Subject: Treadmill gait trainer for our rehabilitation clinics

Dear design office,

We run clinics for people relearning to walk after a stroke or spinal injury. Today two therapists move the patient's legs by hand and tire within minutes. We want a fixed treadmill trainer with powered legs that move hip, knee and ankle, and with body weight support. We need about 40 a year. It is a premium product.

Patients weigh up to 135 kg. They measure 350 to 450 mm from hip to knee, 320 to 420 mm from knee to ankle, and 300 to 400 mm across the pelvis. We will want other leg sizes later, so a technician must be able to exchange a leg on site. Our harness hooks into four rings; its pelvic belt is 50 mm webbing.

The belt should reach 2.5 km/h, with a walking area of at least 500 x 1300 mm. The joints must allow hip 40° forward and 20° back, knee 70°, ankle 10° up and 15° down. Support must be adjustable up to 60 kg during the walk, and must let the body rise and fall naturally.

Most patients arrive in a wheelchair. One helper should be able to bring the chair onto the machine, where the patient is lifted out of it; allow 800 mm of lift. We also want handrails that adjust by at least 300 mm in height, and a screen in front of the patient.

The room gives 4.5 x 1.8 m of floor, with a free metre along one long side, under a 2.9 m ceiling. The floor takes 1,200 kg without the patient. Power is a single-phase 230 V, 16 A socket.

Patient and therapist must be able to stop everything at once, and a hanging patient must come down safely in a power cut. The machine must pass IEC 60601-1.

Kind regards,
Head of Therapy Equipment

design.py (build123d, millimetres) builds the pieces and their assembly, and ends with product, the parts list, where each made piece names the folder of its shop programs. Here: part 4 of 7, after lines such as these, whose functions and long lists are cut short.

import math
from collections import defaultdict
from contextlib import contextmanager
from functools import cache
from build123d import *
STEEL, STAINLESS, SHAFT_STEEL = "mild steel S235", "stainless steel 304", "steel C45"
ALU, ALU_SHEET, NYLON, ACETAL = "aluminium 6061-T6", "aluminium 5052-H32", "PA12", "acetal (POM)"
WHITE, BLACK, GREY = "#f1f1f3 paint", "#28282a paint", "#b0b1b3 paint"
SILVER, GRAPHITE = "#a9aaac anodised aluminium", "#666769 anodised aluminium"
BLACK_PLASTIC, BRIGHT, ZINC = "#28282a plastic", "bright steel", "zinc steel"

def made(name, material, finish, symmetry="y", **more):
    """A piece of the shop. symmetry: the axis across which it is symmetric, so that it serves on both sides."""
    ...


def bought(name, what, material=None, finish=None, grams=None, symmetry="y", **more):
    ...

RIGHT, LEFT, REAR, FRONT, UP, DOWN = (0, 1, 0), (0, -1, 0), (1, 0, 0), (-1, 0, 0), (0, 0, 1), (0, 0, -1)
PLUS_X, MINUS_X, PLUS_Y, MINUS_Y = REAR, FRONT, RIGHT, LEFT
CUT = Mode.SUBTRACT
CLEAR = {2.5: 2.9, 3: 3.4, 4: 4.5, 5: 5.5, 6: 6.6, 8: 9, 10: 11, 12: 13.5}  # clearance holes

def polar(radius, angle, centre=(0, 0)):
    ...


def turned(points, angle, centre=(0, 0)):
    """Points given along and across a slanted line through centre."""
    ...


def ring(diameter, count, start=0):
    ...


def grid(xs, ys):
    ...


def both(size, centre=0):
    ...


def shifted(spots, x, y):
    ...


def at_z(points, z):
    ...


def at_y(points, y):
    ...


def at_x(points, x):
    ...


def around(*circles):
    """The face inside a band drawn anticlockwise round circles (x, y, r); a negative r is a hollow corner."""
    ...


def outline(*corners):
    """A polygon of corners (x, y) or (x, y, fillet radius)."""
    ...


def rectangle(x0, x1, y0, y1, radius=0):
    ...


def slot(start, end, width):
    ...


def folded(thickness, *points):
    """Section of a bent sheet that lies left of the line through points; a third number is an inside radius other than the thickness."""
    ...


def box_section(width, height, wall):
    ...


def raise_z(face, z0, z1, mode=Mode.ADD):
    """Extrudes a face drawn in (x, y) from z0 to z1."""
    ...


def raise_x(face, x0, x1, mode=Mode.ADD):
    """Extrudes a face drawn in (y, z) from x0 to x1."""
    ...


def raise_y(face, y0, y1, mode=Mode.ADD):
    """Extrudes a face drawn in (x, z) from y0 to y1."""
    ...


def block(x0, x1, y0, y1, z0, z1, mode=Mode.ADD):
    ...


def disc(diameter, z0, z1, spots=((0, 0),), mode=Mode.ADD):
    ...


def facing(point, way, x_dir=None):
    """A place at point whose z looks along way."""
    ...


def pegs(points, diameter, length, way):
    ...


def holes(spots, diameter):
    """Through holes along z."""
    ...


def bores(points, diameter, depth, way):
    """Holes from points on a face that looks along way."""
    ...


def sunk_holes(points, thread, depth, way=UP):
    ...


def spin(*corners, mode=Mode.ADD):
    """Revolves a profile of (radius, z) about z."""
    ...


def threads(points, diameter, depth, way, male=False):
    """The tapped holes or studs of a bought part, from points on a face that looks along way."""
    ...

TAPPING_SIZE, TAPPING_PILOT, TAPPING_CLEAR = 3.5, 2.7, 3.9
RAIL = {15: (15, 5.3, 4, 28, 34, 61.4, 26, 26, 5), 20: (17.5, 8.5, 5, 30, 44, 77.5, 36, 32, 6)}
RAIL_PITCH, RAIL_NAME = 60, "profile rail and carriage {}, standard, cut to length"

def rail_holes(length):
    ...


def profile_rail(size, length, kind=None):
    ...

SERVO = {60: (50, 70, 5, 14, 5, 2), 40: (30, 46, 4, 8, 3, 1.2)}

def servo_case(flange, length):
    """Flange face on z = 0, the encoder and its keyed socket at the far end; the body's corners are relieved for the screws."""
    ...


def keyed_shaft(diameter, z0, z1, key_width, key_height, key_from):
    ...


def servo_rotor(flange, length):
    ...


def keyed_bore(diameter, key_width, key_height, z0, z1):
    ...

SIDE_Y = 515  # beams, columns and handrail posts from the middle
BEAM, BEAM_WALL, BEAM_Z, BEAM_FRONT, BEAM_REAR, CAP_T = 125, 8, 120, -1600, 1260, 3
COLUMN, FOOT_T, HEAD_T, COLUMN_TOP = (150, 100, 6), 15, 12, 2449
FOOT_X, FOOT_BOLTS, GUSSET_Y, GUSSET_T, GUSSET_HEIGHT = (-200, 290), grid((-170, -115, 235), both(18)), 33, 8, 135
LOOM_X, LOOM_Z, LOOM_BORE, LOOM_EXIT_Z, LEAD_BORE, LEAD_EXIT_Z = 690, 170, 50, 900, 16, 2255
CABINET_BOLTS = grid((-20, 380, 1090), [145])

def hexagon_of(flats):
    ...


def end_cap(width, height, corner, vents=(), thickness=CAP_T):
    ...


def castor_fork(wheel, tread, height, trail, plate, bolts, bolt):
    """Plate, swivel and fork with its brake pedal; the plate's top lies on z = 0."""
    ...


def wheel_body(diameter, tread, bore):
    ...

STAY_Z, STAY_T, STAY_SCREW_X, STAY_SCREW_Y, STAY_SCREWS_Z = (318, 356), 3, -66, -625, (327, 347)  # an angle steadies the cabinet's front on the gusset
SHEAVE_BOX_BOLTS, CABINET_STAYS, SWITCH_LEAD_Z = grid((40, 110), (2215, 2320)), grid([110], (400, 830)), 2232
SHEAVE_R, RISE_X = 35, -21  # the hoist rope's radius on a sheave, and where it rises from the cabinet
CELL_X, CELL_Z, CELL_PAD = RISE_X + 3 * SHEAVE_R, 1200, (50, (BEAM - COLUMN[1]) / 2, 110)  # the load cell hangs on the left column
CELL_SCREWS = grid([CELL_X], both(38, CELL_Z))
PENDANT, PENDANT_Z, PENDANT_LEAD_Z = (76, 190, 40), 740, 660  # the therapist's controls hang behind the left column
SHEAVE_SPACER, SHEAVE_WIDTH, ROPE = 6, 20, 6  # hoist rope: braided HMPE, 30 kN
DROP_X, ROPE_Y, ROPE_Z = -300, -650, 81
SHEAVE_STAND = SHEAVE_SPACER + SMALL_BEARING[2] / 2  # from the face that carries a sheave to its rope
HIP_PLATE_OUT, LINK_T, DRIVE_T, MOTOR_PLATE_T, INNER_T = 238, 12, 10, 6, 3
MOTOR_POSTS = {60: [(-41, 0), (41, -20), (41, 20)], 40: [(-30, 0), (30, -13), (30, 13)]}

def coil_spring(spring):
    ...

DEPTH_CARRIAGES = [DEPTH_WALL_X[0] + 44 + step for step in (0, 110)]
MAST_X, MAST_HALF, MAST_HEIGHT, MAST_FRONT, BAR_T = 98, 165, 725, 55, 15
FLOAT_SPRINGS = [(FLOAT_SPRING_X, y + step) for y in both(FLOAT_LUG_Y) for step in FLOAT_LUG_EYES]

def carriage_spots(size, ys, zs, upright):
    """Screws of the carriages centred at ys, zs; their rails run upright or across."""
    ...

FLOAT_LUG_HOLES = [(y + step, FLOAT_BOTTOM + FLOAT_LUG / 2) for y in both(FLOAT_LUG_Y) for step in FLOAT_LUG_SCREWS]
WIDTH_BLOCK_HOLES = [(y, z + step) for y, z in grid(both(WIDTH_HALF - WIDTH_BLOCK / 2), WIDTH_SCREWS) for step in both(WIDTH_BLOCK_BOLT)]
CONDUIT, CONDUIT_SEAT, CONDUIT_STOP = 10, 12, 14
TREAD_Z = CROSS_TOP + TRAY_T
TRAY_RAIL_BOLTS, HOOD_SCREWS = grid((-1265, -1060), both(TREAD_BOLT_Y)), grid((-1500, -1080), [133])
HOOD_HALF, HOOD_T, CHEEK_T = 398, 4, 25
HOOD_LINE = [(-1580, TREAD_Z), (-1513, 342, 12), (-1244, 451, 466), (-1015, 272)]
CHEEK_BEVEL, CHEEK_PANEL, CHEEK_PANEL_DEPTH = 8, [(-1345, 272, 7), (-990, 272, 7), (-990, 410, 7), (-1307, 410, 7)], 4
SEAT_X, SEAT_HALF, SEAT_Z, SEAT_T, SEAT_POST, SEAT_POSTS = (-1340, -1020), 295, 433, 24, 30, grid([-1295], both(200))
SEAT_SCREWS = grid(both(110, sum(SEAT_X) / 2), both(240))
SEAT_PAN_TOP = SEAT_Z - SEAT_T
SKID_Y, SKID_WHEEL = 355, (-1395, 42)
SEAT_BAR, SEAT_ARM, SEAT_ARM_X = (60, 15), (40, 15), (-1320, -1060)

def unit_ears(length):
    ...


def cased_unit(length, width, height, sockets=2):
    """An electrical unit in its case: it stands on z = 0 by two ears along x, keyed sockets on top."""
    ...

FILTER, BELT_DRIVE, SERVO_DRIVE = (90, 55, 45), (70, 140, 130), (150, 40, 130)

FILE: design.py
@made("Hood cheek", "ABS", BLACK_PLASTIC)
def make_hood_cheek():
    """The left one: its outer edge is bevelled, and a panel is sunk behind the crown."""
    with BuildPart() as cheek:
        raise_z(outline(*[(*p[:2], p[2] + HOOD_T) if len(p) > 2 else p for p in HOOD_LINE], (HOOD_LINE[-1][0], TREAD_Z)), 0, CHEEK_T)
        chamfer(cheek.faces().sort_by(Axis.Z)[-1].edges(), CHEEK_BEVEL)
        raise_z(outline(*CHEEK_PANEL), CHEEK_T - CHEEK_PANEL_DEPTH, CHEEK_T, CUT)
        holes(HOOD_SCREWS, CLEAR[4])
    return cheek.part


@made("Right hood cheek", "ABS", BLACK_PLASTIC)
def make_right_hood_cheek():
    with BuildPart() as cheek:
        add(mirror(make_hood_cheek(), Plane.XZ, mode=Mode.PRIVATE))
    return cheek.part


@made("Seat post", STEEL, BLACK)
def make_seat_post():
    with BuildPart() as post:
        block(*both(SEAT_POST / 2), *both(SEAT_POST / 2), TREAD_Z, SEAT_PAN_TOP - 5 - SEAT_ARM[1])
        bores([(0, 0, TREAD_Z)], 12, 30, DOWN)
    return post.part


@made("Seat arm", STEEL, BLACK)
def make_seat_arm():
    with BuildPart() as arm:
        block(*SEAT_ARM_X, *both(SEAT_ARM[0] / 2), -SEAT_ARM[1], 0)
    return arm.part


@made("Seat bar", STEEL, BLACK)
def make_seat_bar():
    """Carries the seat's posts from skid to skid, under the tray."""
    with BuildPart() as bar:
        block(*both(SEAT_BAR[0] / 2, SEAT_POSTS[0][0]), *both(SKID_Y), -SEAT_BAR[1], 0)
        holes(SEAT_POSTS, CLEAR[12])
    return bar.part


@made("Seat pan", STEEL, BLACK)
def make_seat_pan():
    half, low = SEAT_HALF - 10, SEAT_PAN_TOP - 27
    with BuildPart() as pan:
        raise_x(folded(5, (half, low), (half, SEAT_PAN_TOP), (-half, SEAT_PAN_TOP), (-half, low)), SEAT_X[0] + 10, SEAT_X[1] - 10)
        block(SEAT_X[0], -1215, -SEAT_HALF, SEAT_HALF, low - 1, low + 5, CUT)
        holes(SEAT_SCREWS, CLEAR[6])
    return pan.part


@bought("Seat cushion", "upholstered seat pad 590 x 320 on plywood, four M6 inserts", "foam", "#3a3a3c leather", 1900, threads=threads(at_z(SEAT_SCREWS, 0), 6, 12, DOWN))
def make_seat_cushion():
    with BuildPart() as cushion:
        raise_z(rectangle(*SEAT_X, *both(SEAT_HALF), 20), 0, SEAT_T)
        fillet(cushion.faces().sort_by(Axis.Z)[-1].edges(), 14)
        bores(at_z(SEAT_SCREWS, 0), 6, 12, DOWN)
    return cushion.part


# ======================================================================================================
# Cabinets, weight support and electrics
# ======================================================================================================
CABINET_Y, BACK_T, SHELL_T, FLOOR_Z, FLOOR_T = -(SIDE_Y + BEAM / 2), 5, 2, 70, 6
BACK_Y, FLOOR_TOP = CABINET_Y - BACK_T, FLOOR_Z + FLOOR_T
CABINET_FRONT, TALL_REAR, TALL_Y, TALL_TOP, TALL_R = -45, 197, -748, 1512, 35
LOW_REAR, LOW_Y, LOW_TOP, LOW_EAVE, LOW_R = 1128, -820, 412, 357, 80
LOW_ROOF_END = LOW_REAR - LOW_R - 10
LOW_END_TOP = LOW_EAVE - 8
LOW_DOOR, LOW_LOCK, DOOR_LAP = (-20, 1108, 80, 340), (555, 312), 8
TALL_DOOR, TALL_LOCK, HATCH = (-712, -590, 899, 1422), (-620, 1160), (-696, -612, 944, 1020)
LOW_HINGES, TALL_HINGES = (200, 900), (1100, 1350)
WINDOW = (-20, 176, 978, 1121)
BLACK_COVER, BLACK_COVER_SCREWS = (250, -744, -596, 416, 1337), grid([-670], (520, 1240))
SMALL_CASTORS, SMALL_CASTOR_HOLES, SMALL_WHEEL, SMALL_TRAIL = grid((40, 475, 1080), (-775, -640)), [(-24, -24), (24, 24)], 50, 20
SHELL_SCREWS, SHELL_TAB, SHELL_TAB_T = grid((-28, 1116), [92]), (120, BACK_Y - 18), 6
FRONT_TABS = [((SHELL_TAB[1], 1475), DOWN), ((-777, FLOOR_TOP + 18), LEFT)]  # on the back and on the floor: the screw, and the way the tab's edge runs
BACK_EARTH, SHELL_EARTH, DOOR_EARTH = (1040, BACK_Y, 150), (LOW_REAR - SHELL_T, -700, 160), (1060, LOW_Y, 130)
TALL_EARTH, TALL_DOOR_EARTH = (10, TALL_Y + SHELL_T, 1160), (CABINET_FRONT, -685, 1060)

UNLOADER_X, UNLOADER_Y, UNLOADER_FRONT, UNLOADER_ROD, UNLOADER_RODS = (-36, 188), -703, -735, 35, (0, 152)
UNLOADER_BOTTOM, UNLOADER_TOP, SLED_T, SETTER_T = 445, 935, 50, 50
SUPPORT_SPRING = {"wire": 6, "outer": 52, "active_coils": 24, "free_length": 368, "fitted_length": 365}
SETTER_Z = UNLOADER_BOTTOM + SLED_T + SUPPORT_SPRING["fitted_length"]
SET_TRAVEL, SLED_TRAVEL, BALL_SCREW_X = 130, 40, 76
SLED_STOP, SLED_STOP_BORE = (38, -680), 13  # it bears the hanging patient, and so stands close beside the sled's sheave; the sled passes clear of its shoulder
SLED_Y = ROPE_Y - SHEAVE_STAND
SLED_SHEAVE, CELL_SHEAVE = (RISE_X + SHEAVE_R, UNLOADER_BOTTOM + 38), (CELL_X, CELL_Z)
SLED_TAIL, SLED_BACK_Y, SLED_CARRIAGES, SLED_RAIL = (64, 104), BACK_Y - RAIL[20][3] - BAR_T, (540, 630), (497, 715)  # the rope pulls beside the springs: two carriages take that moment
SLED_TAIL_SCREWS = grid(both(10, sum(SLED_TAIL) / 2), both(12, UNLOADER_BOTTOM + SLED_T / 2))
SLED_CARRIAGE_HOLES = carriage_spots(20, [BALL_SCREW_X], SLED_CARRIAGES, True)
SLED_RAIL_LENGTH = SLED_RAIL[1] - SLED_RAIL[0]
SETTER_BUFFERS, SETTER_BUFFER = grid(both(40, BALL_SCREW_X), [UNLOADER_Y]), UNLOADER_TOP - SETTER_Z - SETTER_T
UNLOADER_SCREWS = grid((-10, 76, 162), (UNLOADER_BOTTOM - BAR_T / 2, UNLOADER_TOP + BAR_T / 2))
BALL_NUT_HOLES, SETTER_POST, UNLOADER_LEADS = ring(38, 4, 45), 65, (160, -620)
DRUM, DRUM_Z, DRUM_LENGTH, WINCH_Y, WINCH_SHAFT = 100, 190, 80, -705, 25
DRUM_RIM, DRUM_FLANGE, WINCH_KEY, DRUM_SET_SCREW = 12, 6, (8, 3), 35
DRUM_X = RISE_X + 4 * SHEAVE_R + (DRUM + ROPE) / 2
WINCH_FEET = grid(both(62, DRUM_X), (-790, -720))
HOIST_UP, HOIST_DOWN = 150, 750
WINCH_RATIO, WORM, WORM_WHEEL = 100, 24, 102  # a size 63 gearbox
WORM_AT, WORM_END = (WINCH_Y - 48, DRUM_Z + (WORM + WORM_WHEEL) / 2), CABINET_FRONT + 9  # the worm's free end lies behind a grommet in the cabinet's front
CRANK_CLIPS, CLIP_STAND = grid([-630], (150, 210)), 14  # the hand crank hangs on the low cabinet's rear
DRIVES_AT = [(470 + 48 * k, 300) for k in range(8)]
CONTROLLER, SAFETY_RELAY, CONTACTOR, COMPUTER, SUPPLY = (120, 70, 90), (100, 24, 110), (76, 45, 85), (220, 150, 60), (160, 100, 45)
CONTROLLER_AT, SAFETY_RELAY_AT, CONTACTORS_AT = (885, 300), (950, 300), [(1000, 290), (1055, 280)]
GATE_RELAY_AT, LOWERING_AT = (990, 170), (465, 158)  # the gate's safety relay and the lowering contactor
BACKUP, BACKUP_AT = (140, 110, 120), (35, 262)
COMPUTER_AT, SUPPLY_AT = (620, -720), (880, -720)
IO_BOARD, IO_BOARD_CORNER, IO_BOARD_AT, IO_BOARD_HOLES = (120, 80, 1.6), 2, (900, 160), grid(both(55), both(35))
IO_BOARD_STAND = 10
IO_PLUGS = {"24 V": (-47, 33), "RS-485": (-38, 33), "load cell": (38, 33), "end switch": (-47, -33), "left leg": (36, -33), "right leg": (53, -26)}  # pin 1


def upright_ears(size, at):
    return [(at[0], at[1] + x) for x, _ in unit_ears(size[0])]


PANEL_UNITS = [*[("Servo drive", SERVO_DRIVE, at) for at in DRIVES_AT], ("Motion controller", CONTROLLER, CONTROLLER_AT), ("Safety relay", SAFETY_RELAY, SAFETY_RELAY_AT), *[("Contactor", CONTACTOR, at) for at in CONTACTORS_AT],
               ("Backup battery", BACKUP, BACKUP_AT), ("Safety relay", SAFETY_RELAY, GATE_RELAY_AT), ("Contactor", CONTACTOR, LOWERING_AT)]


@made("Cabinet back", STEEL, WHITE)
def make_cabinet_back():
    t = SHELL_T
    with BuildPart() as back:
        raise_z(outline((CABINET_FRONT + t, FLOOR_TOP), (LOW_REAR - t, FLOOR_TOP), (LOW_REAR - t, LOW_END_TOP - t, LOW_R - t), (LOW_ROOF_END - t, LOW_END_TOP - t), (LOW_ROOF_END - t, LOW_TOP - t),
                        (TALL_REAR - t, LOW_TOP - t), (TALL_REAR - t, TALL_TOP - t), (CABINET_FRONT + t, TALL_TOP - t)), 0, BACK_T)
        holes(CABINET_BOLTS, CLEAR[8])
        holes(UNLOADER_SCREWS + CABINET_STAYS, CLEAR[6])
        holes(CELL_SCREWS, CLEAR[10])
        holes([(BALL_SCREW_X, sum(SLED_RAIL) / 2 + z) for z in rail_holes(SLED_RAIL_LENGTH)], 5)
        holes([spot for _, size, at in PANEL_UNITS for spot in upright_ears(size, at)], 4)
        holes(shifted(IO_BOARD_HOLES, *IO_BOARD_AT), 3)
        holes([(LOOM_X, LOOM_Z)], LOOM_BORE)
        for k in range(6):  # the drives' warm air leaves here
            raise_z(slot((250, 290 + 18 * k), (400, 290 + 18 * k), 7), 0, BACK_T, CUT)
    return back.part


@made("Shell tab", STEEL, WHITE)
def make_shell_tab():
    with BuildPart() as tab:
        raise_z(outline((-20, BACK_Y - SHELL_TAB[1]), (-20, -12, 6), (20, -12, 6), (20, BACK_Y - SHELL_TAB[1])), 0, SHELL_TAB_T)
        Hole(2.5)
    return tab.part


@made("Cabinet floor", STEEL, WHITE)
def make_cabinet_floor():
    with BuildPart() as floor:
        raise_x(folded(FLOOR_T, (LOW_Y + SHELL_T, FLOOR_Z + 34), (LOW_Y + SHELL_T, FLOOR_Z), (CABINET_Y, FLOOR_Z)), CABINET_FRONT + SHELL_T, LOW_REAR - SHELL_T)
        holes([spot for at in SMALL_CASTORS for spot in shifted(SMALL_CASTOR_HOLES, *at)], 6)
        holes(WINCH_FEET, CLEAR[8])
        holes(shifted(unit_ears(COMPUTER[0]), *COMPUTER_AT) + shifted(unit_ears(SUPPLY[0]), *SUPPLY_AT), 4)
        bores(at_y(SHELL_SCREWS, LOW_Y + SHELL_T), 5, FLOOR_T, LEFT)
        for k in range(3):  # and cool air comes in here
            raise_z(slot((520, -600 - 16 * k), (980, -600 - 16 * k), 7), FLOOR_Z, FLOOR_TOP, CUT)
    return floor.part


SMALL_CASTOR = "apparatus castor, braked, wheel 50 x 20, plate 62 square, 50 kg"


@bought("Small castor fork", SMALL_CASTOR, "steel", BLACK, 160)
def make_small_castor_fork():
    return castor_fork(SMALL_WHEEL, 20, FLOOR_Z, SMALL_TRAIL, (62, 62), grid(both(24), both(24)), 6)


@bought("Small castor wheel", SMALL_CASTOR, "PA6", BLACK_PLASTIC, 35)
def make_small_castor_wheel():
    return wheel_body(SMALL_WHEEL, 20, 8.1)


ROOF_LINE = [(CABINET_Y, LOW_TOP), (TALL_Y + SHELL_T, LOW_TOP), (LOW_Y, LOW_EAVE), (LOW_Y, FLOOR_Z)]


@made("Cabinet front", STEEL, WHITE)
def make_cabinet_front():
    y0, y1, z0, z1 = TALL_DOOR
    with BuildPart() as front:
        raise_z(outline((CABINET_Y, FLOOR_Z), (CABINET_Y, TALL_TOP), (TALL_Y, TALL_TOP, TALL_R), (TALL_Y, LOW_TOP - 1.5), (LOW_Y, LOW_EAVE, 4), (LOW_Y, FLOOR_Z)), 0, SHELL_T)
        raise_z(rectangle(y0 + DOOR_LAP, y1 - DOOR_LAP, z0 + DOOR_LAP, z1 - DOOR_LAP, 4), 0, SHELL_T, CUT)
        holes([WORM_AT], LEAD_BORE)  # for the hand crank
        holes([spot for spot, _ in FRONT_TABS], CLEAR[5])
        holes(grid([STAY_SCREW_Y], STAY_SCREWS_Z), TAPPING_PILOT)
    return front.part


STAY_FACE = -SIDE_Y - GUSSET_Y - GUSSET_T


@made("Cabinet stay", STEEL, ZINC, "z")
def make_cabinet_stay():
    with BuildPart() as stay:
        raise_z(folded(STAY_T, (CABINET_FRONT, STAY_SCREW_Y - 12), (CABINET_FRONT, STAY_FACE), (STAY_SCREW_X - 9, STAY_FACE)), *STAY_Z)
        bores(at_y(grid([STAY_SCREW_X], STAY_SCREWS_Z), STAY_FACE), CLEAR[5], STAY_T, RIGHT)
        bores(at_x(grid([STAY_SCREW_Y], STAY_SCREWS_Z), CABINET_FRONT), TAPPING_CLEAR, STAY_T, REAR)
    return stay.part


@made("Tall side", STEEL, WHITE)
def make_tall_side():
    with BuildPart() as side:
        raise_x(folded(SHELL_T, (CABINET_Y, TALL_TOP), (TALL_Y, TALL_TOP, TALL_R - SHELL_T), (TALL_Y, LOW_TOP)), CABINET_FRONT + SHELL_T, TALL_REAR - SHELL_T)
        raise_y(rectangle(*WINDOW, 6), TALL_Y, TALL_Y + SHELL_T, CUT)
        raise_z(slot((RISE_X, ROPE_Y), (RISE_X, CABINET_Y + 10), 14), TALL_TOP - SHELL_T, TALL_TOP, CUT)  # the shell comes off with the rope in place
        bores([(*SHELL_TAB, TALL_TOP)], CLEAR[5], SHELL_T, UP)
    return side.part


@made("Window pane", "acrylic", "#e4e4e8 plastic")
def make_window_pane():
    with BuildPart() as pane:
        raise_z(rectangle(WINDOW[0] - 12, WINDOW[1] + 12, WINDOW[2] - 12, WINDOW[3] + 12, 6), 0, 3)
    return pane.part


@made("Tall rear", STEEL, WHITE)
def make_tall_rear():
    with BuildPart() as rear:
        raise_z(outline((CABINET_Y, LOW_TOP), (CABINET_Y, TALL_TOP), (TALL_Y, TALL_TOP, TALL_R), (TALL_Y, LOW_TOP)), 0, SHELL_T)
        holes(BLACK_COVER_SCREWS, CLEAR[6])
        raise_z(rectangle(-725, -615, 580, 1180, 10), 0, SHELL_T, CUT)  # service opening
    return rear.part


@made("Service cover", ALU_SHEET, BLACK)
def make_service_cover():
    rear, y0, y1, z0, z1 = BLACK_COVER
    with BuildPart() as cover:
        raise_z(folded(SHELL_T, (TALL_REAR, y0), (rear, y0, 6), (rear, y1, 6), (TALL_REAR, y1)), z0, z1)
        raise_y(outline((TALL_REAR, z0, 40), (rear + 50, z0), (rear + 50, z1), (TALL_REAR, z1)), y0, y1, Mode.INTERSECT)
        bores(at_x(BLACK_COVER_SCREWS, rear), CLEAR[6], SHELL_T, REAR)
    return cover.part


def door_shape(inset):
    x0, x1, z0, z1 = LOW_DOOR
    return outline((x0 + inset, z0 + 2 * inset, 4), (x1 - inset, z0 + 2 * inset, 4), (x1 - inset, z1 - inset, 62 - inset), (x0 + inset, z1 - inset, 4))


@made("Low side", STEEL, WHITE)
def make_low_side():
    slope = math.degrees(math.atan2(LOW_TOP - LOW_EAVE, TALL_Y + SHELL_T - LOW_Y))
    with BuildPart() as side:
        raise_x(folded(SHELL_T, *ROOF_LINE), CABINET_FRONT + SHELL_T, LOW_ROOF_END)
        raise_y(outline((LOW_ROOF_END - 1, FLOOR_Z), (LOW_REAR, FLOOR_Z), (LOW_REAR, LOW_END_TOP, LOW_R), (LOW_ROOF_END - 1, LOW_END_TOP)), LOW_Y, LOW_Y + SHELL_T)
        raise_x(outline(*turned([(-3, -150), (200, -150), (200, 10), (-3, 10)], slope, ROOF_LINE[1])), CABINET_FRONT, TALL_REAR - SHELL_T, CUT)
        raise_y(door_shape(DOOR_LAP), LOW_Y, LOW_Y + SHELL_T, CUT)
        bores(at_y(SHELL_SCREWS, LOW_Y), CLEAR[5], SHELL_T, LEFT)
    return side.part


@made("Low rear", STEEL, WHITE)
def make_low_rear():
    with BuildPart() as rear:
        raise_y(folded(SHELL_T, (LOW_REAR, FLOOR_Z), (LOW_REAR, LOW_END_TOP, LOW_R - SHELL_T), (LOW_ROOF_END - SHELL_T, LOW_END_TOP)), LOW_Y + SHELL_T, CABINET_Y)
        bores(at_x(CRANK_CLIPS, LOW_REAR), TAPPING_PILOT, SHELL_T, REAR)
    return rear.part


@made("Low gable", STEEL, WHITE)
def make_low_gable():
    t = SHELL_T
    with BuildPart() as gable:
        raise_z(outline((CABINET_Y, LOW_END_TOP), (CABINET_Y, LOW_TOP - t), (TALL_Y + t + 0.7, LOW_TOP - t, 3), (LOW_Y + t, LOW_EAVE - 1, 3), (LOW_Y + t, LOW_END_TOP)), 0, t)
    return gable.part


LOCK_HOLE = 19.2


@made("Low door", STEEL, WHITE)
def make_low_door():
    with BuildPart() as door:
        raise_z(door_shape(0), 0, SHELL_T)
        holes([LOW_LOCK], LOCK_HOLE)
    return door.part


@made("Tall door", STEEL, WHITE)
def make_tall_door():
    with BuildPart() as door:
        raise_z(rectangle(*TALL_DOOR, 4), 0, SHELL_T)
        raise_z(rectangle(*HATCH, 6), 0, SHELL_T, CUT)
        holes([TALL_LOCK], LOCK_HOLE)
    return door.part


@made("Hatch pane", "acrylic", "#e4e4e8 plastic")
def make_hatch_pane():
    with BuildPart() as pane:
        raise_z(rectangle(HATCH[0] - 6, HATCH[1] + 6, HATCH[2] - 10, HATCH[3] + 10, 6), 0, 3)
    return pane.part


CAM_LOCK = "cam lock 19 x 12, cam 35, keyed alike"


@bought("Lock barrel", CAM_LOCK, "zinc", "chrome", 40)
def make_lock_barrel():
    with BuildPart() as lock:
        spin((0, -12), (9.5, -12), (9.5, 0), (14, 0), (12, 6), (0, 6))
        block(-1, 1, -4, 4, 2, 6, CUT)
        disc(8.1, -12, -2, mode=CUT)
    return lock.part


@bought("Lock cam", CAM_LOCK, "steel", ZINC, 12)
def make_lock_cam():
    """The cranked tongue points along x and draws the door against its frame."""
    grip = -2 * SHELL_T
    with BuildPart() as cam:
        raise_y(outline((-8, -14), (16, -14), (16, grip - 2), (33, grip - 2), (33, grip), (14, grip), (14, -12.05), (-8, -12.05)), -6, 6)
        disc(8, -12.05, -2.1)
    return cam.part


@bought("Lock ring", CAM_LOCK, "steel", ZINC, 6)
def make_lock_ring():
    with BuildPart() as nut:
        disc(24, -SHELL_T - 4, -SHELL_T)
        Hole(9.5)
    return nut.part


DOOR_HINGE, DOOR_PIVOT, DOOR_SWING = "weld-on torque hinge 60 long, 5 N m, stop at 90 degrees", (-4, 4), 90


@bought("Hinge knuckle", DOOR_HINGE, "steel", WHITE, 22)
def make_hinge_knuckle():
    """The door's edge runs along x at y = 0, with the frame's outside on z = 0 and the door toward +y."""
    with BuildPart() as knuckle:
        raise_x(outline((-9, 0), (-1, 0), (-1, 4), (-3, 7), (-3, 9), (-2, 9), (-2, 13), (-9, 13, 4)), -30, -0.1)  # the open door lies on its nose
        pegs([(-0.1, *DOOR_PIVOT)], 4, 25, PLUS_X)
    return knuckle.part


@bought("Hinge leaf", DOOR_HINGE, "steel", WHITE, 16)
def make_hinge_leaf():
    with BuildPart() as leaf:
        pegs([(0.1, *DOOR_PIVOT)], 7.6, 29.9, PLUS_X)
        block(0.1, 30, DOOR_PIVOT[0], 12, SHELL_T, DOOR_PIVOT[1] + 1)
        bores([(0.1, *DOOR_PIVOT)], 4.05, 25.2, MINUS_X)
    return leaf.part


BUMPER, BUMPER_Z, BUMPER_Y = (80, 80, 3), 116, (-757, CABINET_Y - 3)


@made("Bumper tube", STEEL, WHITE)
def make_bumper_tube():
    with BuildPart() as tube:
        raise_y(box_section(*BUMPER), *BUMPER_Y)
    return tube.part


@made("Bumper cap", STEEL, WHITE)
def make_bumper_cap():
    return end_cap(*BUMPER[:2], BUMPER[2] + 2, grid(both(24), [-24]))


def unloader_end(top):
    with BuildPart() as plate:
        raise_z(outline((UNLOADER_X[0], UNLOADER_FRONT, 8), (UNLOADER_X[1], UNLOADER_FRONT, 8), (UNLOADER_X[1], BACK_Y), (UNLOADER_X[0], BACK_Y)), 0, BAR_T)
        holes(grid(UNLOADER_RODS, [UNLOADER_Y]), CLEAR[10])
        holes([(RISE_X + 4 * SHEAVE_R, ROPE_Y), UNLOADER_LEADS], 24)
        holes([(BALL_SCREW_X, UNLOADER_Y)], 16)
        bores([(x, BACK_Y, BAR_T / 2) for x, _ in UNLOADER_SCREWS[::2]], 6, 23, PLUS_Y)
        if top:
            holes(grid((RISE_X, RISE_X + 2 * SHEAVE_R), [ROPE_Y]), 14)
            holes(shifted(MOTOR_POSTS[60], BALL_SCREW_X, UNLOADER_Y), 4)
        else:
            raise_z(slot((SLED_SHEAVE[0] - 14, ROPE_Y), (SLED_SHEAVE[0] + 14, ROPE_Y), 24), 0, BAR_T, CUT)
            holes([SLED_STOP], 8)
    return plate.part


@made("Unloader foot", ALU, SILVER)
def make_unloader_foot():
    return unloader_end(False)


@made("Unloader head", ALU, SILVER)
def make_unloader_head():
    return unloader_end(True)


@made("Unloader rod", "hardened shaft steel", BRIGHT)
def make_unloader_rod():
    with BuildPart() as rod:
        disc(UNLOADER_ROD, UNLOADER_BOTTOM, UNLOADER_TOP)
        bores([(0, 0, UNLOADER_BOTTOM)], 10, 26, DOWN)
        bores([(0, 0, UNLOADER_TOP)], 10, 26, UP)
    return rod.part


ROD_BUSH = 39


@bought("Rod bush", "wrapped PTFE-lined bush 35 x 39 x 50", "steel", "bronze", 90)
def make_rod_bush():
    with BuildPart() as bush:
        inner, outer = UNLOADER_ROD / 2 + 0.03, ROD_BUSH / 2
        spin((inner + 0.5, 0), (outer - 0.5, 0), (outer, 1), (outer, SETTER_T - 1), (outer - 0.5, SETTER_T), (inner + 0.5, SETTER_T), (inner, SETTER_T - 0.5), (inner, 0.5))
    return bush.part


SLIDE_X = (UNLOADER_X[0] + 4, UNLOADER_X[1] - 4)


@made("Sled", ALU, SILVER)
def make_sled():
    """The rods pass clear through it and guide only the setter and the springs."""
    (x0, x1), (t0, t1) = SLIDE_X, SLED_TAIL
    with BuildPart() as sled:
        raise_z(outline((x0, UNLOADER_FRONT, 10), (x1, UNLOADER_FRONT, 10), (x1, SLED_Y, 10), (t1, SLED_Y, 7), (t1, SLED_BACK_Y), (t0, SLED_BACK_Y), (t0, SLED_Y, 7), (x0, SLED_Y, 4)), 0, SLED_T)
        holes(grid(UNLOADER_RODS, [UNLOADER_Y]), UNLOADER_ROD + 3)
        holes([(BALL_SCREW_X, UNLOADER_Y)], 24)
        holes([SLED_STOP], SLED_STOP_BORE)
        bores([(SLED_SHEAVE[0], SLED_Y, SLED_SHEAVE[1] - UNLOADER_BOTTOM)], 12, 18, PLUS_Y)
        bores(at_y(shifted(SLED_TAIL_SCREWS, 0, -UNLOADER_BOTTOM), SLED_BACK_Y), 8, 24, PLUS_Y)
    return sled.part


@made("Sled back", ALU, SILVER)
def make_sled_back():
    with BuildPart() as bar:
        block(SLED_TAIL[1] - 50, SLED_TAIL[1], UNLOADER_BOTTOM + 2, SLED_CARRIAGES[1] + 30, 0, BAR_T)
        holes(SLED_TAIL_SCREWS, CLEAR[8])
        holes(SLED_CARRIAGE_HOLES, CLEAR[5])
    return bar.part


@bought("Sled rail", RAIL_NAME.format(20), "bearing steel", "ground steel", 480)
def make_sled_rail():
    return profile_rail(20, SLED_RAIL_LENGTH)


@made("Setter", ALU, SILVER)
def make_setter():
    with BuildPart() as setter:
        raise_z(rectangle(*SLIDE_X, UNLOADER_FRONT, 2 * UNLOADER_Y - UNLOADER_FRONT, 10), 0, SETTER_T)
        holes(grid(UNLOADER_RODS, [UNLOADER_Y]), ROD_BUSH)
        holes([(BALL_SCREW_X, UNLOADER_Y)], 28.1)
        holes(shifted(BALL_NUT_HOLES, BALL_SCREW_X, UNLOADER_Y), 5)
        bores(at_z(SETTER_BUFFERS, SETTER_T), 6, 22, UP)
    return setter.part


@bought("Setter buffer", "rubber buffer 20 x 25, stud M6 x 18", "rubber", "black rubber", 18, threads=threads([(0, 0, 0)], 6, 18, DOWN, True))
def make_setter_buffer():
    with BuildPart() as buffer:
        spin((0, -18), (3, -18), (3, 0), (10, 0), (10, SETTER_BUFFER, 2), (0, SETTER_BUFFER))
    return buffer.part


BRAKE_SERVO, BRAKE_SERVO_LENGTH = "AC servo motor 400 W 200 V with 24 V spring brake 1.3 N m, 1.27 N m, 4.5 peak, 6000 rpm, 17-bit absolute encoder, 60 flange", 122


@bought("Brake servo", BRAKE_SERVO, "aluminium", BLACK, 1450)
def make_brake_servo():
    return servo_case(60, BRAKE_SERVO_LENGTH)


@bought("Brake servo rotor", BRAKE_SERVO, "steel", BRIGHT, 150)
def make_brake_servo_rotor():
    return servo_rotor(60, BRAKE_SERVO_LENGTH)


SLED_BUFFER = (25, 10)
SLED_STOP_LENGTH = SLED_T + SLED_TRAVEL + SLED_BUFFER[1]


@bought("Sled stop", "shoulder screw 10 x 100, M8", "steel", "blackened steel", 76, threads=threads([(0, 0, 0)], 8, 13, DOWN, True))
def make_sled_stop():
    with BuildPart() as screw:
        disc(8, -13, 0)
        disc(10, 0, SLED_STOP_LENGTH)
        disc(16, SLED_STOP_LENGTH, SLED_STOP_LENGTH + 7)
    return screw.part


@bought("Sled buffer", "polyurethane buffer ring 9.7 x 25 x 10, 90 Shore A, on a steel washer", "TPU", "black rubber", 10)
def make_sled_buffer():
    """Takes the jolt when the harness catches a patient who collapses."""
    with BuildPart() as buffer:
        disc(SLED_BUFFER[0], 0, SLED_BUFFER[1])
        Hole(9.7 / 2)  # grips the stop's shoulder
    return buffer.part


@made("Support spring", "spring steel", "blackened steel")
def make_support_spring():
    return coil_spring(SUPPORT_SPRING)


BALL_SCREW, BALL_NUT_LENGTH = "ball screw and nut 16 x 4 with stop collar, 9.5 kN, ends machined", 36
SETTER_MOTOR_Z = UNLOADER_TOP + BAR_T + SETTER_POST + MOTOR_PLATE_T
COUPLING_Z, COUPLING_SCREWS = UNLOADER_TOP + BAR_T + 20, [(-15, 0, 8), (-15, 0, 30)]
COUPLING_FLAT, THRUST, THRUST_BEARING = 1, (26, 9), "thrust ball bearing 51101, 12 x 26 x 9, 10 kN"


@bought("Thrust race", THRUST_BEARING, "bearing steel", "ground steel", 14)
def make_thrust_race():
    """The shaft washer with its balls."""
    with BuildPart() as race:
        disc(THRUST[0], -THRUST[1], -3)
        Hole(6)
    return race.part


@bought("Thrust washer", THRUST_BEARING, "bearing steel", "ground steel", 8)
def make_thrust_washer():
    with BuildPart() as washer:
        disc(THRUST[0], -3, 0)
        Hole(6.1)
    return washer.part


@bought("Ball screw", BALL_SCREW, "steel", BRIGHT, 780)
def make_ball_screw():
    with BuildPart() as screw:
        disc(12, UNLOADER_BOTTOM - 10, COUPLING_Z + 18)
        disc(16, UNLOADER_BOTTOM + 2.05, UNLOADER_TOP - THRUST[1])
        block(-6, COUPLING_FLAT - 6, -6, 6, COUPLING_Z, COUPLING_Z + 18, CUT)
        end = SETTER_Z + SETTER_T - BALL_NUT_LENGTH - SET_TRAVEL
        disc(26, end - 10, end)
    return screw.part


@bought("Ball nut", BALL_SCREW, "steel", BRIGHT, 240)
def make_ball_nut():
    with BuildPart() as nut:
        disc(48, 0, 10)
        disc(28, -BALL_NUT_LENGTH, 0)
        Hole(8.05)
        holes(BALL_NUT_HOLES, CLEAR[5])
    return nut.part


@bought("Coupling", "jaw coupling 30 x 40, bore 12 and bore 14 with keyway, set screws", "aluminium", "aluminium", 60, threads=threads(COUPLING_SCREWS, 5, 8, MINUS_X))
def make_coupling():
    with BuildPart() as coupling:
        disc(30, 0, 40)
        Hole(6)
        keyed_bore(*SERVO[60][3:], 19, 40)
        bores(COUPLING_SCREWS, 5, 15, MINUS_X)
    return coupling.part


CELL_FLANGE, CELL_BODY = (50, 106, 16), 44


@bought("Load cell", "flange-mounted cantilever load pin for a rope sheave, measures across its axis, 5 kN, 300% safe, 2 mV/V", "stainless steel", BRIGHT, 1000,
        threads=threads(at_y([CELL_SHEAVE], ROPE_Y + SHEAVE_STAND), 12, 20, LEFT))
def make_load_cell():
    """It stands level, with the sheave on its free end: both falls of the rope pull square to it, along the flange."""
    (x, z), (width, height, thickness) = CELL_SHEAVE, CELL_FLANGE
    with BuildPart() as cell:
        raise_y(rectangle(*both(width / 2, x), *both(height / 2, z), 8), BACK_Y - thickness, BACK_Y)
        pegs([(x, BACK_Y, z)], CELL_BODY, BACK_Y - ROPE_Y - SHEAVE_STAND, LEFT)
        bores(at_y([CELL_SHEAVE], ROPE_Y + SHEAVE_STAND), 12, 20, LEFT)
        bores(at_y(CELL_SCREWS, BACK_Y), CLEAR[10], thickness, RIGHT)
    return cell.part


WINCH = "AC servo motor 750 W 200 V with 24 V spring brake 2.5 N m and self-locking worm gearbox size 63, 100 to 1, 130 N m, 300 peak, second worm end with 8 mm hexagon socket"
CRANK_KEY, CRANK_SHANK, CRANK_ARM = (8, 16), (10, 130), 125


@bought("Winch motor", WINCH, "aluminium", "#5a5c60 paint", 9000, threads=threads(at_z(shifted(WINCH_FEET, -DRUM_X, -WINCH_Y), 0), 8, 16, DOWN))
def make_winch_motor():
    """About the drum's axis in x, the gearbox's face in y and the floor in z."""
    height, (y, z), end = DRUM_Z - FLOOR_TOP, (WORM_AT[0] - WINCH_Y, WORM_AT[1] - FLOOR_TOP), WORM_END - DRUM_X
    with BuildPart() as motor:
        block(-72, 72, -95, -3, 0, 16)
        raise_y(rectangle(-62, 62, 5, z + 42, 15), -92, 0)
        raise_x(rectangle(*both(40, y), *both(40, z), 10), 62, 230)
        pegs([(end, y, z)], WORM + 10, -end, REAR)  # the neck that carries the worm's free end
        bores(at_z(shifted(WINCH_FEET, -DRUM_X, -WINCH_Y), 0), 8, 16, DOWN)
        bores([(0, 0, height)], WINCH_SHAFT + 0.1, 80, PLUS_Y)
        bores([(0, y + 12.1, height)], WORM_WHEEL + 1, 24.2, PLUS_Y)
        bores([(end, y, z)], WORM, 45 - end, FRONT)
    return motor.part


@bought("Winch shaft", WINCH, "steel", BRIGHT, 1400)
def make_winch_shaft():
    with BuildPart() as shaft:
        add(keyed_shaft(WINCH_SHAFT, -79.9, DRUM_LENGTH + 12, *WINCH_KEY, 14))
        disc(WORM_WHEEL, *both(12, WORM_AT[0] - WINCH_Y))
    return shaft.part


@bought("Winch worm", WINCH, "steel", BRIGHT, 600)
def make_winch_worm():
    """Its free end lies on z = 0. A turn by hand pays out 3.3 of rope; the brake slips, and the worm holds when the hand lets go."""
    with BuildPart() as worm:
        disc(WORM - 0.1, WORM_END - DRUM_X - 44.9, 0)
        raise_z(hexagon_of(CRANK_KEY[0] + 0.1), -CRANK_KEY[1], 0, CUT)
    return worm.part


@bought("Lowering crank", "hand crank 125 with revolving grip, shank 10 x 130 with 8 mm hexagon end", "steel", "#c0281e paint", 300)
def make_lowering_crank():
    """The long shank lets its arm pass the bumper."""
    (flats, tip), (shank, length) = CRANK_KEY, CRANK_SHANK
    with BuildPart() as crank:
        raise_z(hexagon_of(flats), -length, tip - length)
        disc(shank, tip - length, 0)
        raise_z(around((0, 0, 11), (CRANK_ARM, 0, 9)), 0, 8)
        disc(20, 8, 88, [(CRANK_ARM, 0)])
    return crank.part


@bought("Crank clip", "spring tool clip for 10 mm", "spring steel", ZINC, 4)
def make_crank_clip():
    """Its foot lies on z = 0; what it holds runs along y."""
    bore = CRANK_SHANK[0]
    with BuildPart() as clip:
        raise_y(around((0, CLIP_STAND, bore / 2 + 0.8), (-3.8, 1, 1), (3.8, 1, 1)), -7, 7)
        block(-3.8, 3.8, -7, 7, 0.8, 2 * CLIP_STAND, CUT)
        bores([(0, 7, CLIP_STAND)], bore, 14, PLUS_Y)
        Hole(TAPPING_CLEAR / 2)
    return clip.part


@made("Drum", ALU, SILVER)
def make_drum():
    with BuildPart() as drum:
        disc(DRUM, 0, DRUM_LENGTH)
        for z in (0, DRUM_LENGTH - DRUM_FLANGE):
            disc(DRUM + 2 * DRUM_RIM, z, z + DRUM_FLANGE)
        keyed_bore(WINCH_SHAFT, *WINCH_KEY, 0, DRUM_LENGTH)
        bores([(-DRUM / 2, 0, DRUM_LENGTH - 14)], 8, DRUM / 2, MINUS_X)
        holes([(0, DRUM / 2 + 4)], 7)  # the rope passes a flange here and is knotted behind it, after three dead turns
    return drum.part


@bought("Servo drive", "servo drive to 750 W, 230 V 4.4 A, 13 A peak, EtherCAT, safe torque off, brake output", "PC", BLACK_PLASTIC, 900)
def make_servo_drive():
    return cased_unit(*SERVO_DRIVE, 4)


@bought("Motion controller", "real-time motion controller, EtherCAT, 24 V 12 W", "PC", "#77787c plastic", 500)
def make_motion_controller():
    return cased_unit(*CONTROLLER, 3)


@bought("Safety relay", "two-channel safety relay 24 V, 3 contacts 6 A, delayed output", "PC", "#d9d400 plastic", 220)
def make_safety_relay():
    return cased_unit(*SAFETY_RELAY, 4)


@bought("Contactor", "contactor 3 poles 230 V 18 A, coil 24 V 3 W, mirror contact", "PA6", "#77787c plastic", 480)
def make_contactor():
    return cased_unit(*CONTACTOR)


@bought("Computer", "fanless medical computer 24 V 45 W", "aluminium", BLACK, 2200)
def make_computer():
    return cased_unit(*COMPUTER, 4)


@bought("Logic supply", "enclosed power supply 230 V to 24 V 10 A", "aluminium", "aluminium", 750)
def make_logic_supply():
    return cased_unit(*SUPPLY)


@bought("Backup battery", "uninterruptible supply 230 V 500 VA, 24 V LiFePO4 battery with protection, thermistor and fuse", "steel", "#77787c paint", 3200)
def make_backup_battery():
    return cased_unit(*BACKUP, 3)


PENDANT_NAME = "hand pendant 24 V 3 W with touch panel, enabling switch, keys for hoist up and down, start, reset and emergency lowering, and holding magnet"
PENDANT_MAGNET = (43, 6)

@bought("Pendant", PENDANT_NAME, "ABS", "#77787c plastic", 420, "x")
def make_pendant():
    """Its back lies on z = 0, its lead leaves at y = 0."""
    width, length, depth = PENDANT
    with BuildPart() as pendant:
        raise_z(rectangle(*both(width / 2), 0, length, 12), 0, depth)
        fillet(pendant.faces().sort_by(Axis.Z)[-1].edges(), 5)
        raise_z(rectangle(*both(width / 2 - 10), length - 90, length - 12, 2), depth - 1, depth, CUT)
        disc(16, depth, depth + 2, grid(both(14), (25, 50, 75)))
        disc(PENDANT_MAGNET[0] + 0.2, 0, PENDANT_MAGNET[1], [(0, length / 2)], CUT)
    return pendant.part


@bought("Pendant magnet", PENDANT_NAME, "neodymium magnet", BLACK_PLASTIC, 30)
def make_pendant_magnet():
    with BuildPart() as magnet:
        disc(PENDANT_MAGNET[0], 0, PENDANT_MAGNET[1])
    return magnet.part


@made("Interface board", "FR4", "green")
def make_interface_board():
    with BuildPart() as board:
        raise_z(rectangle(*both(IO_BOARD[0] / 2), *both(IO_BOARD[1] / 2), IO_BOARD_CORNER), 0, IO_BOARD[2])
        holes(IO_BOARD_HOLES, 3.2)
    return board.part


# ======================================================================================================
# Spreader and counterweight
# ======================================================================================================
SPREADER_Z, SPREADER_T, ARCH_Y, ARCH_WIDTH, ARCH_T, SPREADER_DISC = 2205, 12, 177, 60, 5, 130
ARCH_LINE = [(-98, -100), (-52, 0, 25), (52, 0, 25), (98, -100)]
STRAP_WIDTH, STRAP_T, LOOP, LOOP_WIRE, LOOP_TOP = 44, 2, (54, 86), 5, -132


@made("Spreader bar", STEEL, WHITE)
def make_spreader_bar():
    with BuildPart() as bar:
        raise_z(rectangle(-30, 30, *both(ARCH_Y + ARCH_WIDTH / 2 - 6), 4), 0, SPREADER_T)
        disc(SPREADER_DISC, 0, SPREADER_T)
        Hole(CLEAR[12] / 2)
        holes(grid([0], both(ARCH_Y)), 6)
    return bar.part


@made("Spreader arch", STEEL, WHITE)
def make_spreader_arch():
    with BuildPart() as arch:
        raise_y(folded(ARCH_T, *ARCH_LINE[::-1]), *both(ARCH_WIDTH / 2))
        Hole(CLEAR[6] / 2)
    return arch.part


SLING = "sewn webbing sling 44 wide with a middle eyelet and a welded steel ring 54 x 86 at each end, 22 kN"


@bought("Harness sling", SLING, "fabric", "#2a2a2c fabric", 60)
def make_harness_sling():
    (tip, low), (knee, _, radius) = ARCH_LINE[-1], ARCH_LINE[-2]
    with BuildPart() as sling:
        raise_y(folded(STRAP_T, (-tip - 0.5, LOOP_TOP + 4), (-tip - 0.5, low - 1), (-knee, 0, radius + ARCH_T), (knee, 0, radius + ARCH_T), (tip + 0.5, low - 1), (tip + 0.5, LOOP_TOP + 4)), *both(STRAP_WIDTH / 2))
        for x in both(tip + 1.5):
            raise_y(around((x, LOOP_TOP, 5), (x, LOOP_TOP + 22, 2)), *both(STRAP_WIDTH / 2))
            bores([(x, STRAP_WIDTH / 2, LOOP_TOP)], LOOP_WIRE + 0.2, STRAP_WIDTH, PLUS_Y)
        Hole(CLEAR[6] / 2)
    return sling.part


@bought("Harness loop", SLING, "stainless steel", "grey steel", 42)
def make_harness_loop():
    with BuildPart() as loop:
        path = (Plane.YZ * rectangle(*both(LOOP[0] / 2 + 3), -LOOP[1], 0, 7)).outer_wire()
        sweep(Plane(path @ 0, z_dir=path % 0) * Face(Wire.make_circle(LOOP_WIRE / 2)), path)
    return loop.part


@bought("Swivel eye", "swivel eye bolt M12 x 30, 10 kN", "steel", ZINC, 100, threads=threads([(0, 0, 0)], 12, 30, DOWN, True))
def make_swivel_eye():
    with BuildPart() as eye:
        disc(12, -30, 0)
        disc(28, 0, 10)
        with Locations(facing((0, 0, 20), PLUS_X)):
            Torus(11, 4)
    return eye.part


WEIGHT_AT, WEIGHT_Z, WEIGHT_D, WEIGHT_WALL, WEIGHT_PLATES, WEIGHT_T, WEIGHT_LID_T = (25, 670), 1250, 170, 3, 13, 20, 10
WEIGHT_TOP = WEIGHT_LID_T + WEIGHT_PLATES * WEIGHT_T
WEIGHT_TIE = polar(WEIGHT_D / 2 + 7, 150)
LINK_Z = (1738, 1833)
SHEAVE_BOX, SHEAVE_BOX_T, DISPLAY_Y = (-120, 150, 592, 700, 2175, 2460), 5, 782
WEIGHT_SHEAVE = (WEIGHT_AT[0] + SHEAVE_R, 2385)
DISPLAY_SCREWS = grid([688], (2225, 2410))


@made("Weight plate", STEEL, BLACK)
def make_weight_plate():
    with BuildPart() as plate:
        disc(WEIGHT_D - 8, 0, WEIGHT_T)
        Hole(8.5)
    return plate.part


@made("Weight lid", STEEL, "#55565a paint")
def make_weight_lid():
    with BuildPart() as lid:
        raise_z(around((0, 0, WEIGHT_D / 2 + 2), (*WEIGHT_TIE, 9)), 0, WEIGHT_LID_T)
        holes([(0, 0), WEIGHT_TIE], CLEAR[6])
    return lid.part


@made("Weight sleeve", ALU, WHITE)
def make_weight_sleeve():
    with BuildPart() as sleeve:
        disc(WEIGHT_D, WEIGHT_LID_T, WEIGHT_TOP)
        Hole(WEIGHT_D / 2 - WEIGHT_WALL)
    return sleeve.part


def weight_rod(diameter):
    with BuildPart() as rod:
        disc(diameter, WEIGHT_LID_T, WEIGHT_TOP)
        bores([(0, 0, WEIGHT_LID_T)], 6, 18, DOWN)
        bores([(0, 0, WEIGHT_TOP)], 6, 18, UP)
    return rod.part


@made("Weight rod", STAINLESS, BRIGHT)
def make_weight_rod():
    return weight_rod(16)


@made("Weight tie", STAINLESS, BRIGHT)
def make_weight_tie():
    return weight_rod(10)


HANGER_LENGTH = LINK_Z[0] - WEIGHT_Z - WEIGHT_TOP - WEIGHT_LID_T


@bought("Weight hanger", "hanger rod with collar, M6 at both ends, 240 long", "steel", "blackened steel", 55,
        threads=threads([(0, 0, 0)], 6, 22, DOWN, True) + threads([(0, 0, HANGER_LENGTH)], 6, 12, UP, True))
def make_weight_hanger():
    with BuildPart() as hanger:
        disc(6, -22, HANGER_LENGTH + 12)
        raise_z(outline(*ring(15, 6)), 0, 8)
    return hanger.part


@bought("Rope damper", "spring rope damper 1 kN, 80 stroke, with wedge grip and M6 socket", "aluminium", "#b5b6b8 paint", 520, threads=threads([(0, 0, 0)], 6, 16, DOWN))
def make_rope_damper():
    with BuildPart() as damper:
        raise_z(rectangle(-26, 26, -26, 26, 5), 0, LINK_Z[1] - LINK_Z[0])
        disc(24, LINK_Z[1] - LINK_Z[0], LINK_Z[1] - LINK_Z[0] + 34)
        bores([(0, 0, 0)], 6, 16, DOWN)
    return damper.part


@made("Sheave box", STEEL, WHITE)
def make_sheave_box():
    x0, x1, y0, y1, z0, z1 = SHEAVE_BOX
    with BuildPart() as box:
        raise_z(folded(SHEAVE_BOX_T, (x0, y1), (x0, y0), (x1, y0), (x1, y1)), z0, z1)
        bores(at_y(SHEAVE_BOX_BOLTS, y0), CLEAR[6], SHEAVE_BOX_T, LEFT)
        bores([(COLUMN[0] / 2, y0, LEAD_EXIT_Z)], LEAD_BORE, SHEAVE_BOX_T, LEFT)
        bores(at_x(DISPLAY_SCREWS, x1), CLEAR[5], x1 - x0, REAR)
        bores([(x1, WEIGHT_AT[1], WEIGHT_SHEAVE[1] + SHEAVE_R)], CONDUIT_SEAT, SHEAVE_BOX_T, REAR)
    return box.part


@made("Sheave stud", STEEL, WHITE)
def make_sheave_stud():
    length = WEIGHT_AT[1] - SHEAVE_STAND - SHEAVE_BOX[2] - SHEAVE_BOX_T
    with BuildPart() as stud:
        disc(60, 0, length)
        bores([(0, 0, length)], 12, 24, UP)
    return stud.part


@bought("Status display", "panel display 15 inch, 24 V 18 W, with side brackets", "ABS", BLACK_PLASTIC, 3200,
        threads=threads(at_x(DISPLAY_SCREWS, SHEAVE_BOX[0] + SHEAVE_BOX_T), 5, 10, FRONT) + threads(at_x(DISPLAY_SCREWS, SHEAVE_BOX[1] - SHEAVE_BOX_T), 5, 10, REAR))
def make_status_display():
    x0, x1, _, y1, z0, z1 = SHEAVE_BOX
    with BuildPart() as display:
        raise_x(outline((y1, z0 - 4), (DISPLAY_Y, z0 - 4, 20), (DISPLAY_Y, z1 - 60, 20), (y1, z1)), x0, x1)
        for x, way in ((x0 + SHEAVE_BOX_T, FRONT), (x1 - SHEAVE_BOX_T, REAR)):
            block(*sorted((x, x - way[0] * 12)), y1 - 22, y1, z0 + 30, z1 - 30)
            bores(at_x(DISPLAY_SCREWS, x), 5, 10, way)
    return display.part


# ======================================================================================================
# Display stand, about its front face in x
# ======================================================================================================
STAND_X, STAND_HALF, STAND_POST, STAND_Z, STAND_TOP, STAND_PAD_T = -2180, 265, (80, 40, 2), 80, 1643, 10
STAND_BAR, STAND_SILL, STAND_LEG = (80, 100, 2), (80, 70, 2), (40, 70)  # the legs are solid bar, so that it stands at 10 degrees
STAND_TOP_BAR, STAND_LEAD_Z = (*STAND_BAR[:2], 4), 175
STAND_Y = STAND_HALF - STAND_POST[1] / 2
STAND_LEG_END, STAND_SPLAY, STAND_SPLAY_LENGTH = 425, 52, 150
STAND_TOE = polar(STAND_SPLAY_LENGTH - 25, STAND_SPLAY, (STAND_LEG_END, STAND_Y))
SCREEN, SCREEN_Z, SCREEN_LEAD_Z, SCREEN_BAR, SCREEN_BAR_Y = (630, 376, 24), 1344, 1400, (30, 10), 200
SCREEN_BAR_SCREWS, SCREEN_HOLES = (STAND_TOP - 75, STAND_TOP - 30), grid(both(SCREEN_BAR_Y), (1465, 1665))  # VESA 400 x 200, M6
STAND_WHEEL, STAND_TRAIL, STAND_SWIVEL = 60, 20, 55
STAND_EARTH = (STAND_POST[0], STAND_Y - 60, STAND_LEAD_Z + 30)


@made("Stand post", STEEL, WHITE)
def make_stand_post():
    with BuildPart() as tube:
        raise_z(box_section(*STAND_POST), STAND_Z, STAND_TOP - CAP_T)
        bores(at_x(grid([0], (STAND_LEAD_Z, SCREEN_LEAD_Z)), STAND_POST[0] / 2), LEAD_BORE, STAND_POST[2], REAR)
    return tube.part


@made("Stand post cap", STEEL, WHITE)
def make_stand_post_cap():
    return end_cap(*STAND_POST[:2], STAND_POST[2] + 2)


def stand_bar(section):
    with BuildPart() as tube:
        raise_y(box_section(*section), *both(STAND_HALF - STAND_POST[1]))
    return tube.part


@made("Stand top bar", STEEL, WHITE)
def make_stand_top_bar():
    with BuildPart() as tube:
        add(stand_bar(STAND_TOP_BAR))
        bores(at_x(grid(both(SCREEN_BAR_Y), [z - STAND_TOP + STAND_BAR[1] / 2 for z in SCREEN_BAR_SCREWS]), STAND_BAR[0] / 2), 4, STAND_TOP_BAR[2], REAR)
    return tube.part


@made("Stand low bar", STEEL, WHITE)
def make_stand_low_bar():
    return stand_bar(STAND_BAR)


@made("Stand sill", STEEL, WHITE)
def make_stand_sill():
    return stand_bar(STAND_SILL)


def mitred_leg(length):
    """Along x from its square end; the mitre leaves the -y side longer."""
    reach = math.tan(math.radians(STAND_SPLAY / 2)) * 30
    with BuildPart() as tube:
        block(0, length + 30, *both(STAND_LEG[0] / 2), *both(STAND_LEG[1] / 2))
        raise_z(outline((length + reach, -30), (length + 60, -30), (length + 60, 30), (length - reach, 30)), -50, 50, CUT)
    return tube.part


@made("Stand leg", STEEL, WHITE, "z")
def make_stand_leg():
    return mitred_leg(STAND_LEG_END - STAND_POST[0])


@made("Stand toe", STEEL, WHITE, "z")
def make_stand_toe():
    return mitred_leg(STAND_SPLAY_LENGTH)


@made("Stand pad", STEEL, WHITE)
def make_stand_pad():
    with BuildPart() as pad:
        raise_z(rectangle(-22, 22, -18, 18, 4), 0, STAND_PAD_T)
        Hole(5)
    return pad.part


@made("Stand foot", STEEL, WHITE)
def make_stand_foot():
    with BuildPart() as pad:
        raise_z(rectangle(*both(STAND_POST[0] / 2), *both(STAND_POST[1] / 2), 4), 0, STAND_PAD_T)
        Hole(5)
    return pad.part


STAND_CASTOR = "twin-wheel castor 60, M10 x 10, 50 kg"


@bought("Stand castor", STAND_CASTOR, "PA6", "#4a4a4c plastic", 65, threads=threads([(0, 0, 0)], 10, STAND_PAD_T, UP, True))
def make_stand_castor():
    axle = STAND_WHEEL / 2 - STAND_Z + STAND_PAD_T
    with BuildPart() as castor:
        disc(10, 0, STAND_PAD_T)
        disc(16, axle, 0)
        raise_y(around((0, axle + 10, 8), (STAND_TRAIL, axle, 24)), -8.4, 8.4)
        pegs([(STAND_TRAIL, -25, axle)], 8, 50, PLUS_Y)
    return castor.part


@bought("Stand castor wheel", STAND_CASTOR, "PA6", "#4a4a4c plastic", 28)
def make_stand_castor_wheel():
    with BuildPart() as wheel:
        spin((4.05, 8.5), (STAND_WHEEL / 2, 8.5), (STAND_WHEEL / 2, 27, 4), (0, 27), (0, 25.1), (4.05, 25.1))
    return wheel.part


@made("Screen bar", ALU, BLACK)
def make_screen_bar():
    with BuildPart() as bar:
        block(0, SCREEN_BAR[1], *both(SCREEN_BAR[0] / 2), SCREEN_Z + 30, SCREEN_Z + SCREEN[1])
        bores([(0, 0, z) for _, z in SCREEN_HOLES[:2]], CLEAR[6], SCREEN_BAR[1], FRONT)
        sunk_holes([(SCREEN_BAR[1], 0, z) for z in SCREEN_BAR_SCREWS], 4, SCREEN_BAR[1], REAR)
    return bar.part


@bought("Screen", "feedback screen 28 inch, 230 V 40 W, VESA 400 x 200", "ABS", "#38383a plastic", 4800, threads=threads(at_x(SCREEN_HOLES, 0), 6, 10, FRONT))
def make_screen():
    width, height, depth = SCREEN
    with BuildPart() as screen:
        raise_x(rectangle(*both(width / 2), SCREEN_Z, SCREEN_Z + height, 3), 0, depth)
        block(depth - 1, depth, *both(width / 2 - 10), SCREEN_Z + 14, SCREEN_Z + height - 10, CUT)
        bores(at_x(SCREEN_HOLES, 0), 6, 10, FRONT)
    return screen.part


# ======================================================================================================
# Fitting: each step notes where its copies go, what they move with, how they come in and what joins them.
# Paired parts are described on the left side; side = 1 fits them on the right.
# ======================================================================================================
places, bodies, joins, order = defaultdict(list), defaultdict(list), [], []
joints, stops, couples, springs, drives, tools, cables = [], [], [], [], [], [], []
bench = {"frame": Location(), "side": -1, "body": "frame", "steps": order}
SIDES, ORIGIN = (-1, 1), (0, 0, 0)
PATIENT_KG, FOOT_KG = 135, 5


def located(spot):
    return spot if isinstance(spot, Location) else Pos(*spot)


@contextmanager
def working(at=ORIGIN, **state):
    before = dict(bench)
    bench.update(state, frame=bench["frame"] * located(at))
    yield
    bench.update(before)


def sided(name):
    return ("left " if bench["side"] < 0 else "right ") + name


def reflected(vector):
    return [round(c, 6) + 0.0 for c in (vector.X, -bench["side"] * vector.Y, vector.Z)]


def point_of(spot):
    return reflected((bench["frame"] * located(spot)).position)


def way_of(way):
    return reflected((bench["frame"] * Pos(*way)).position - bench["frame"].position)
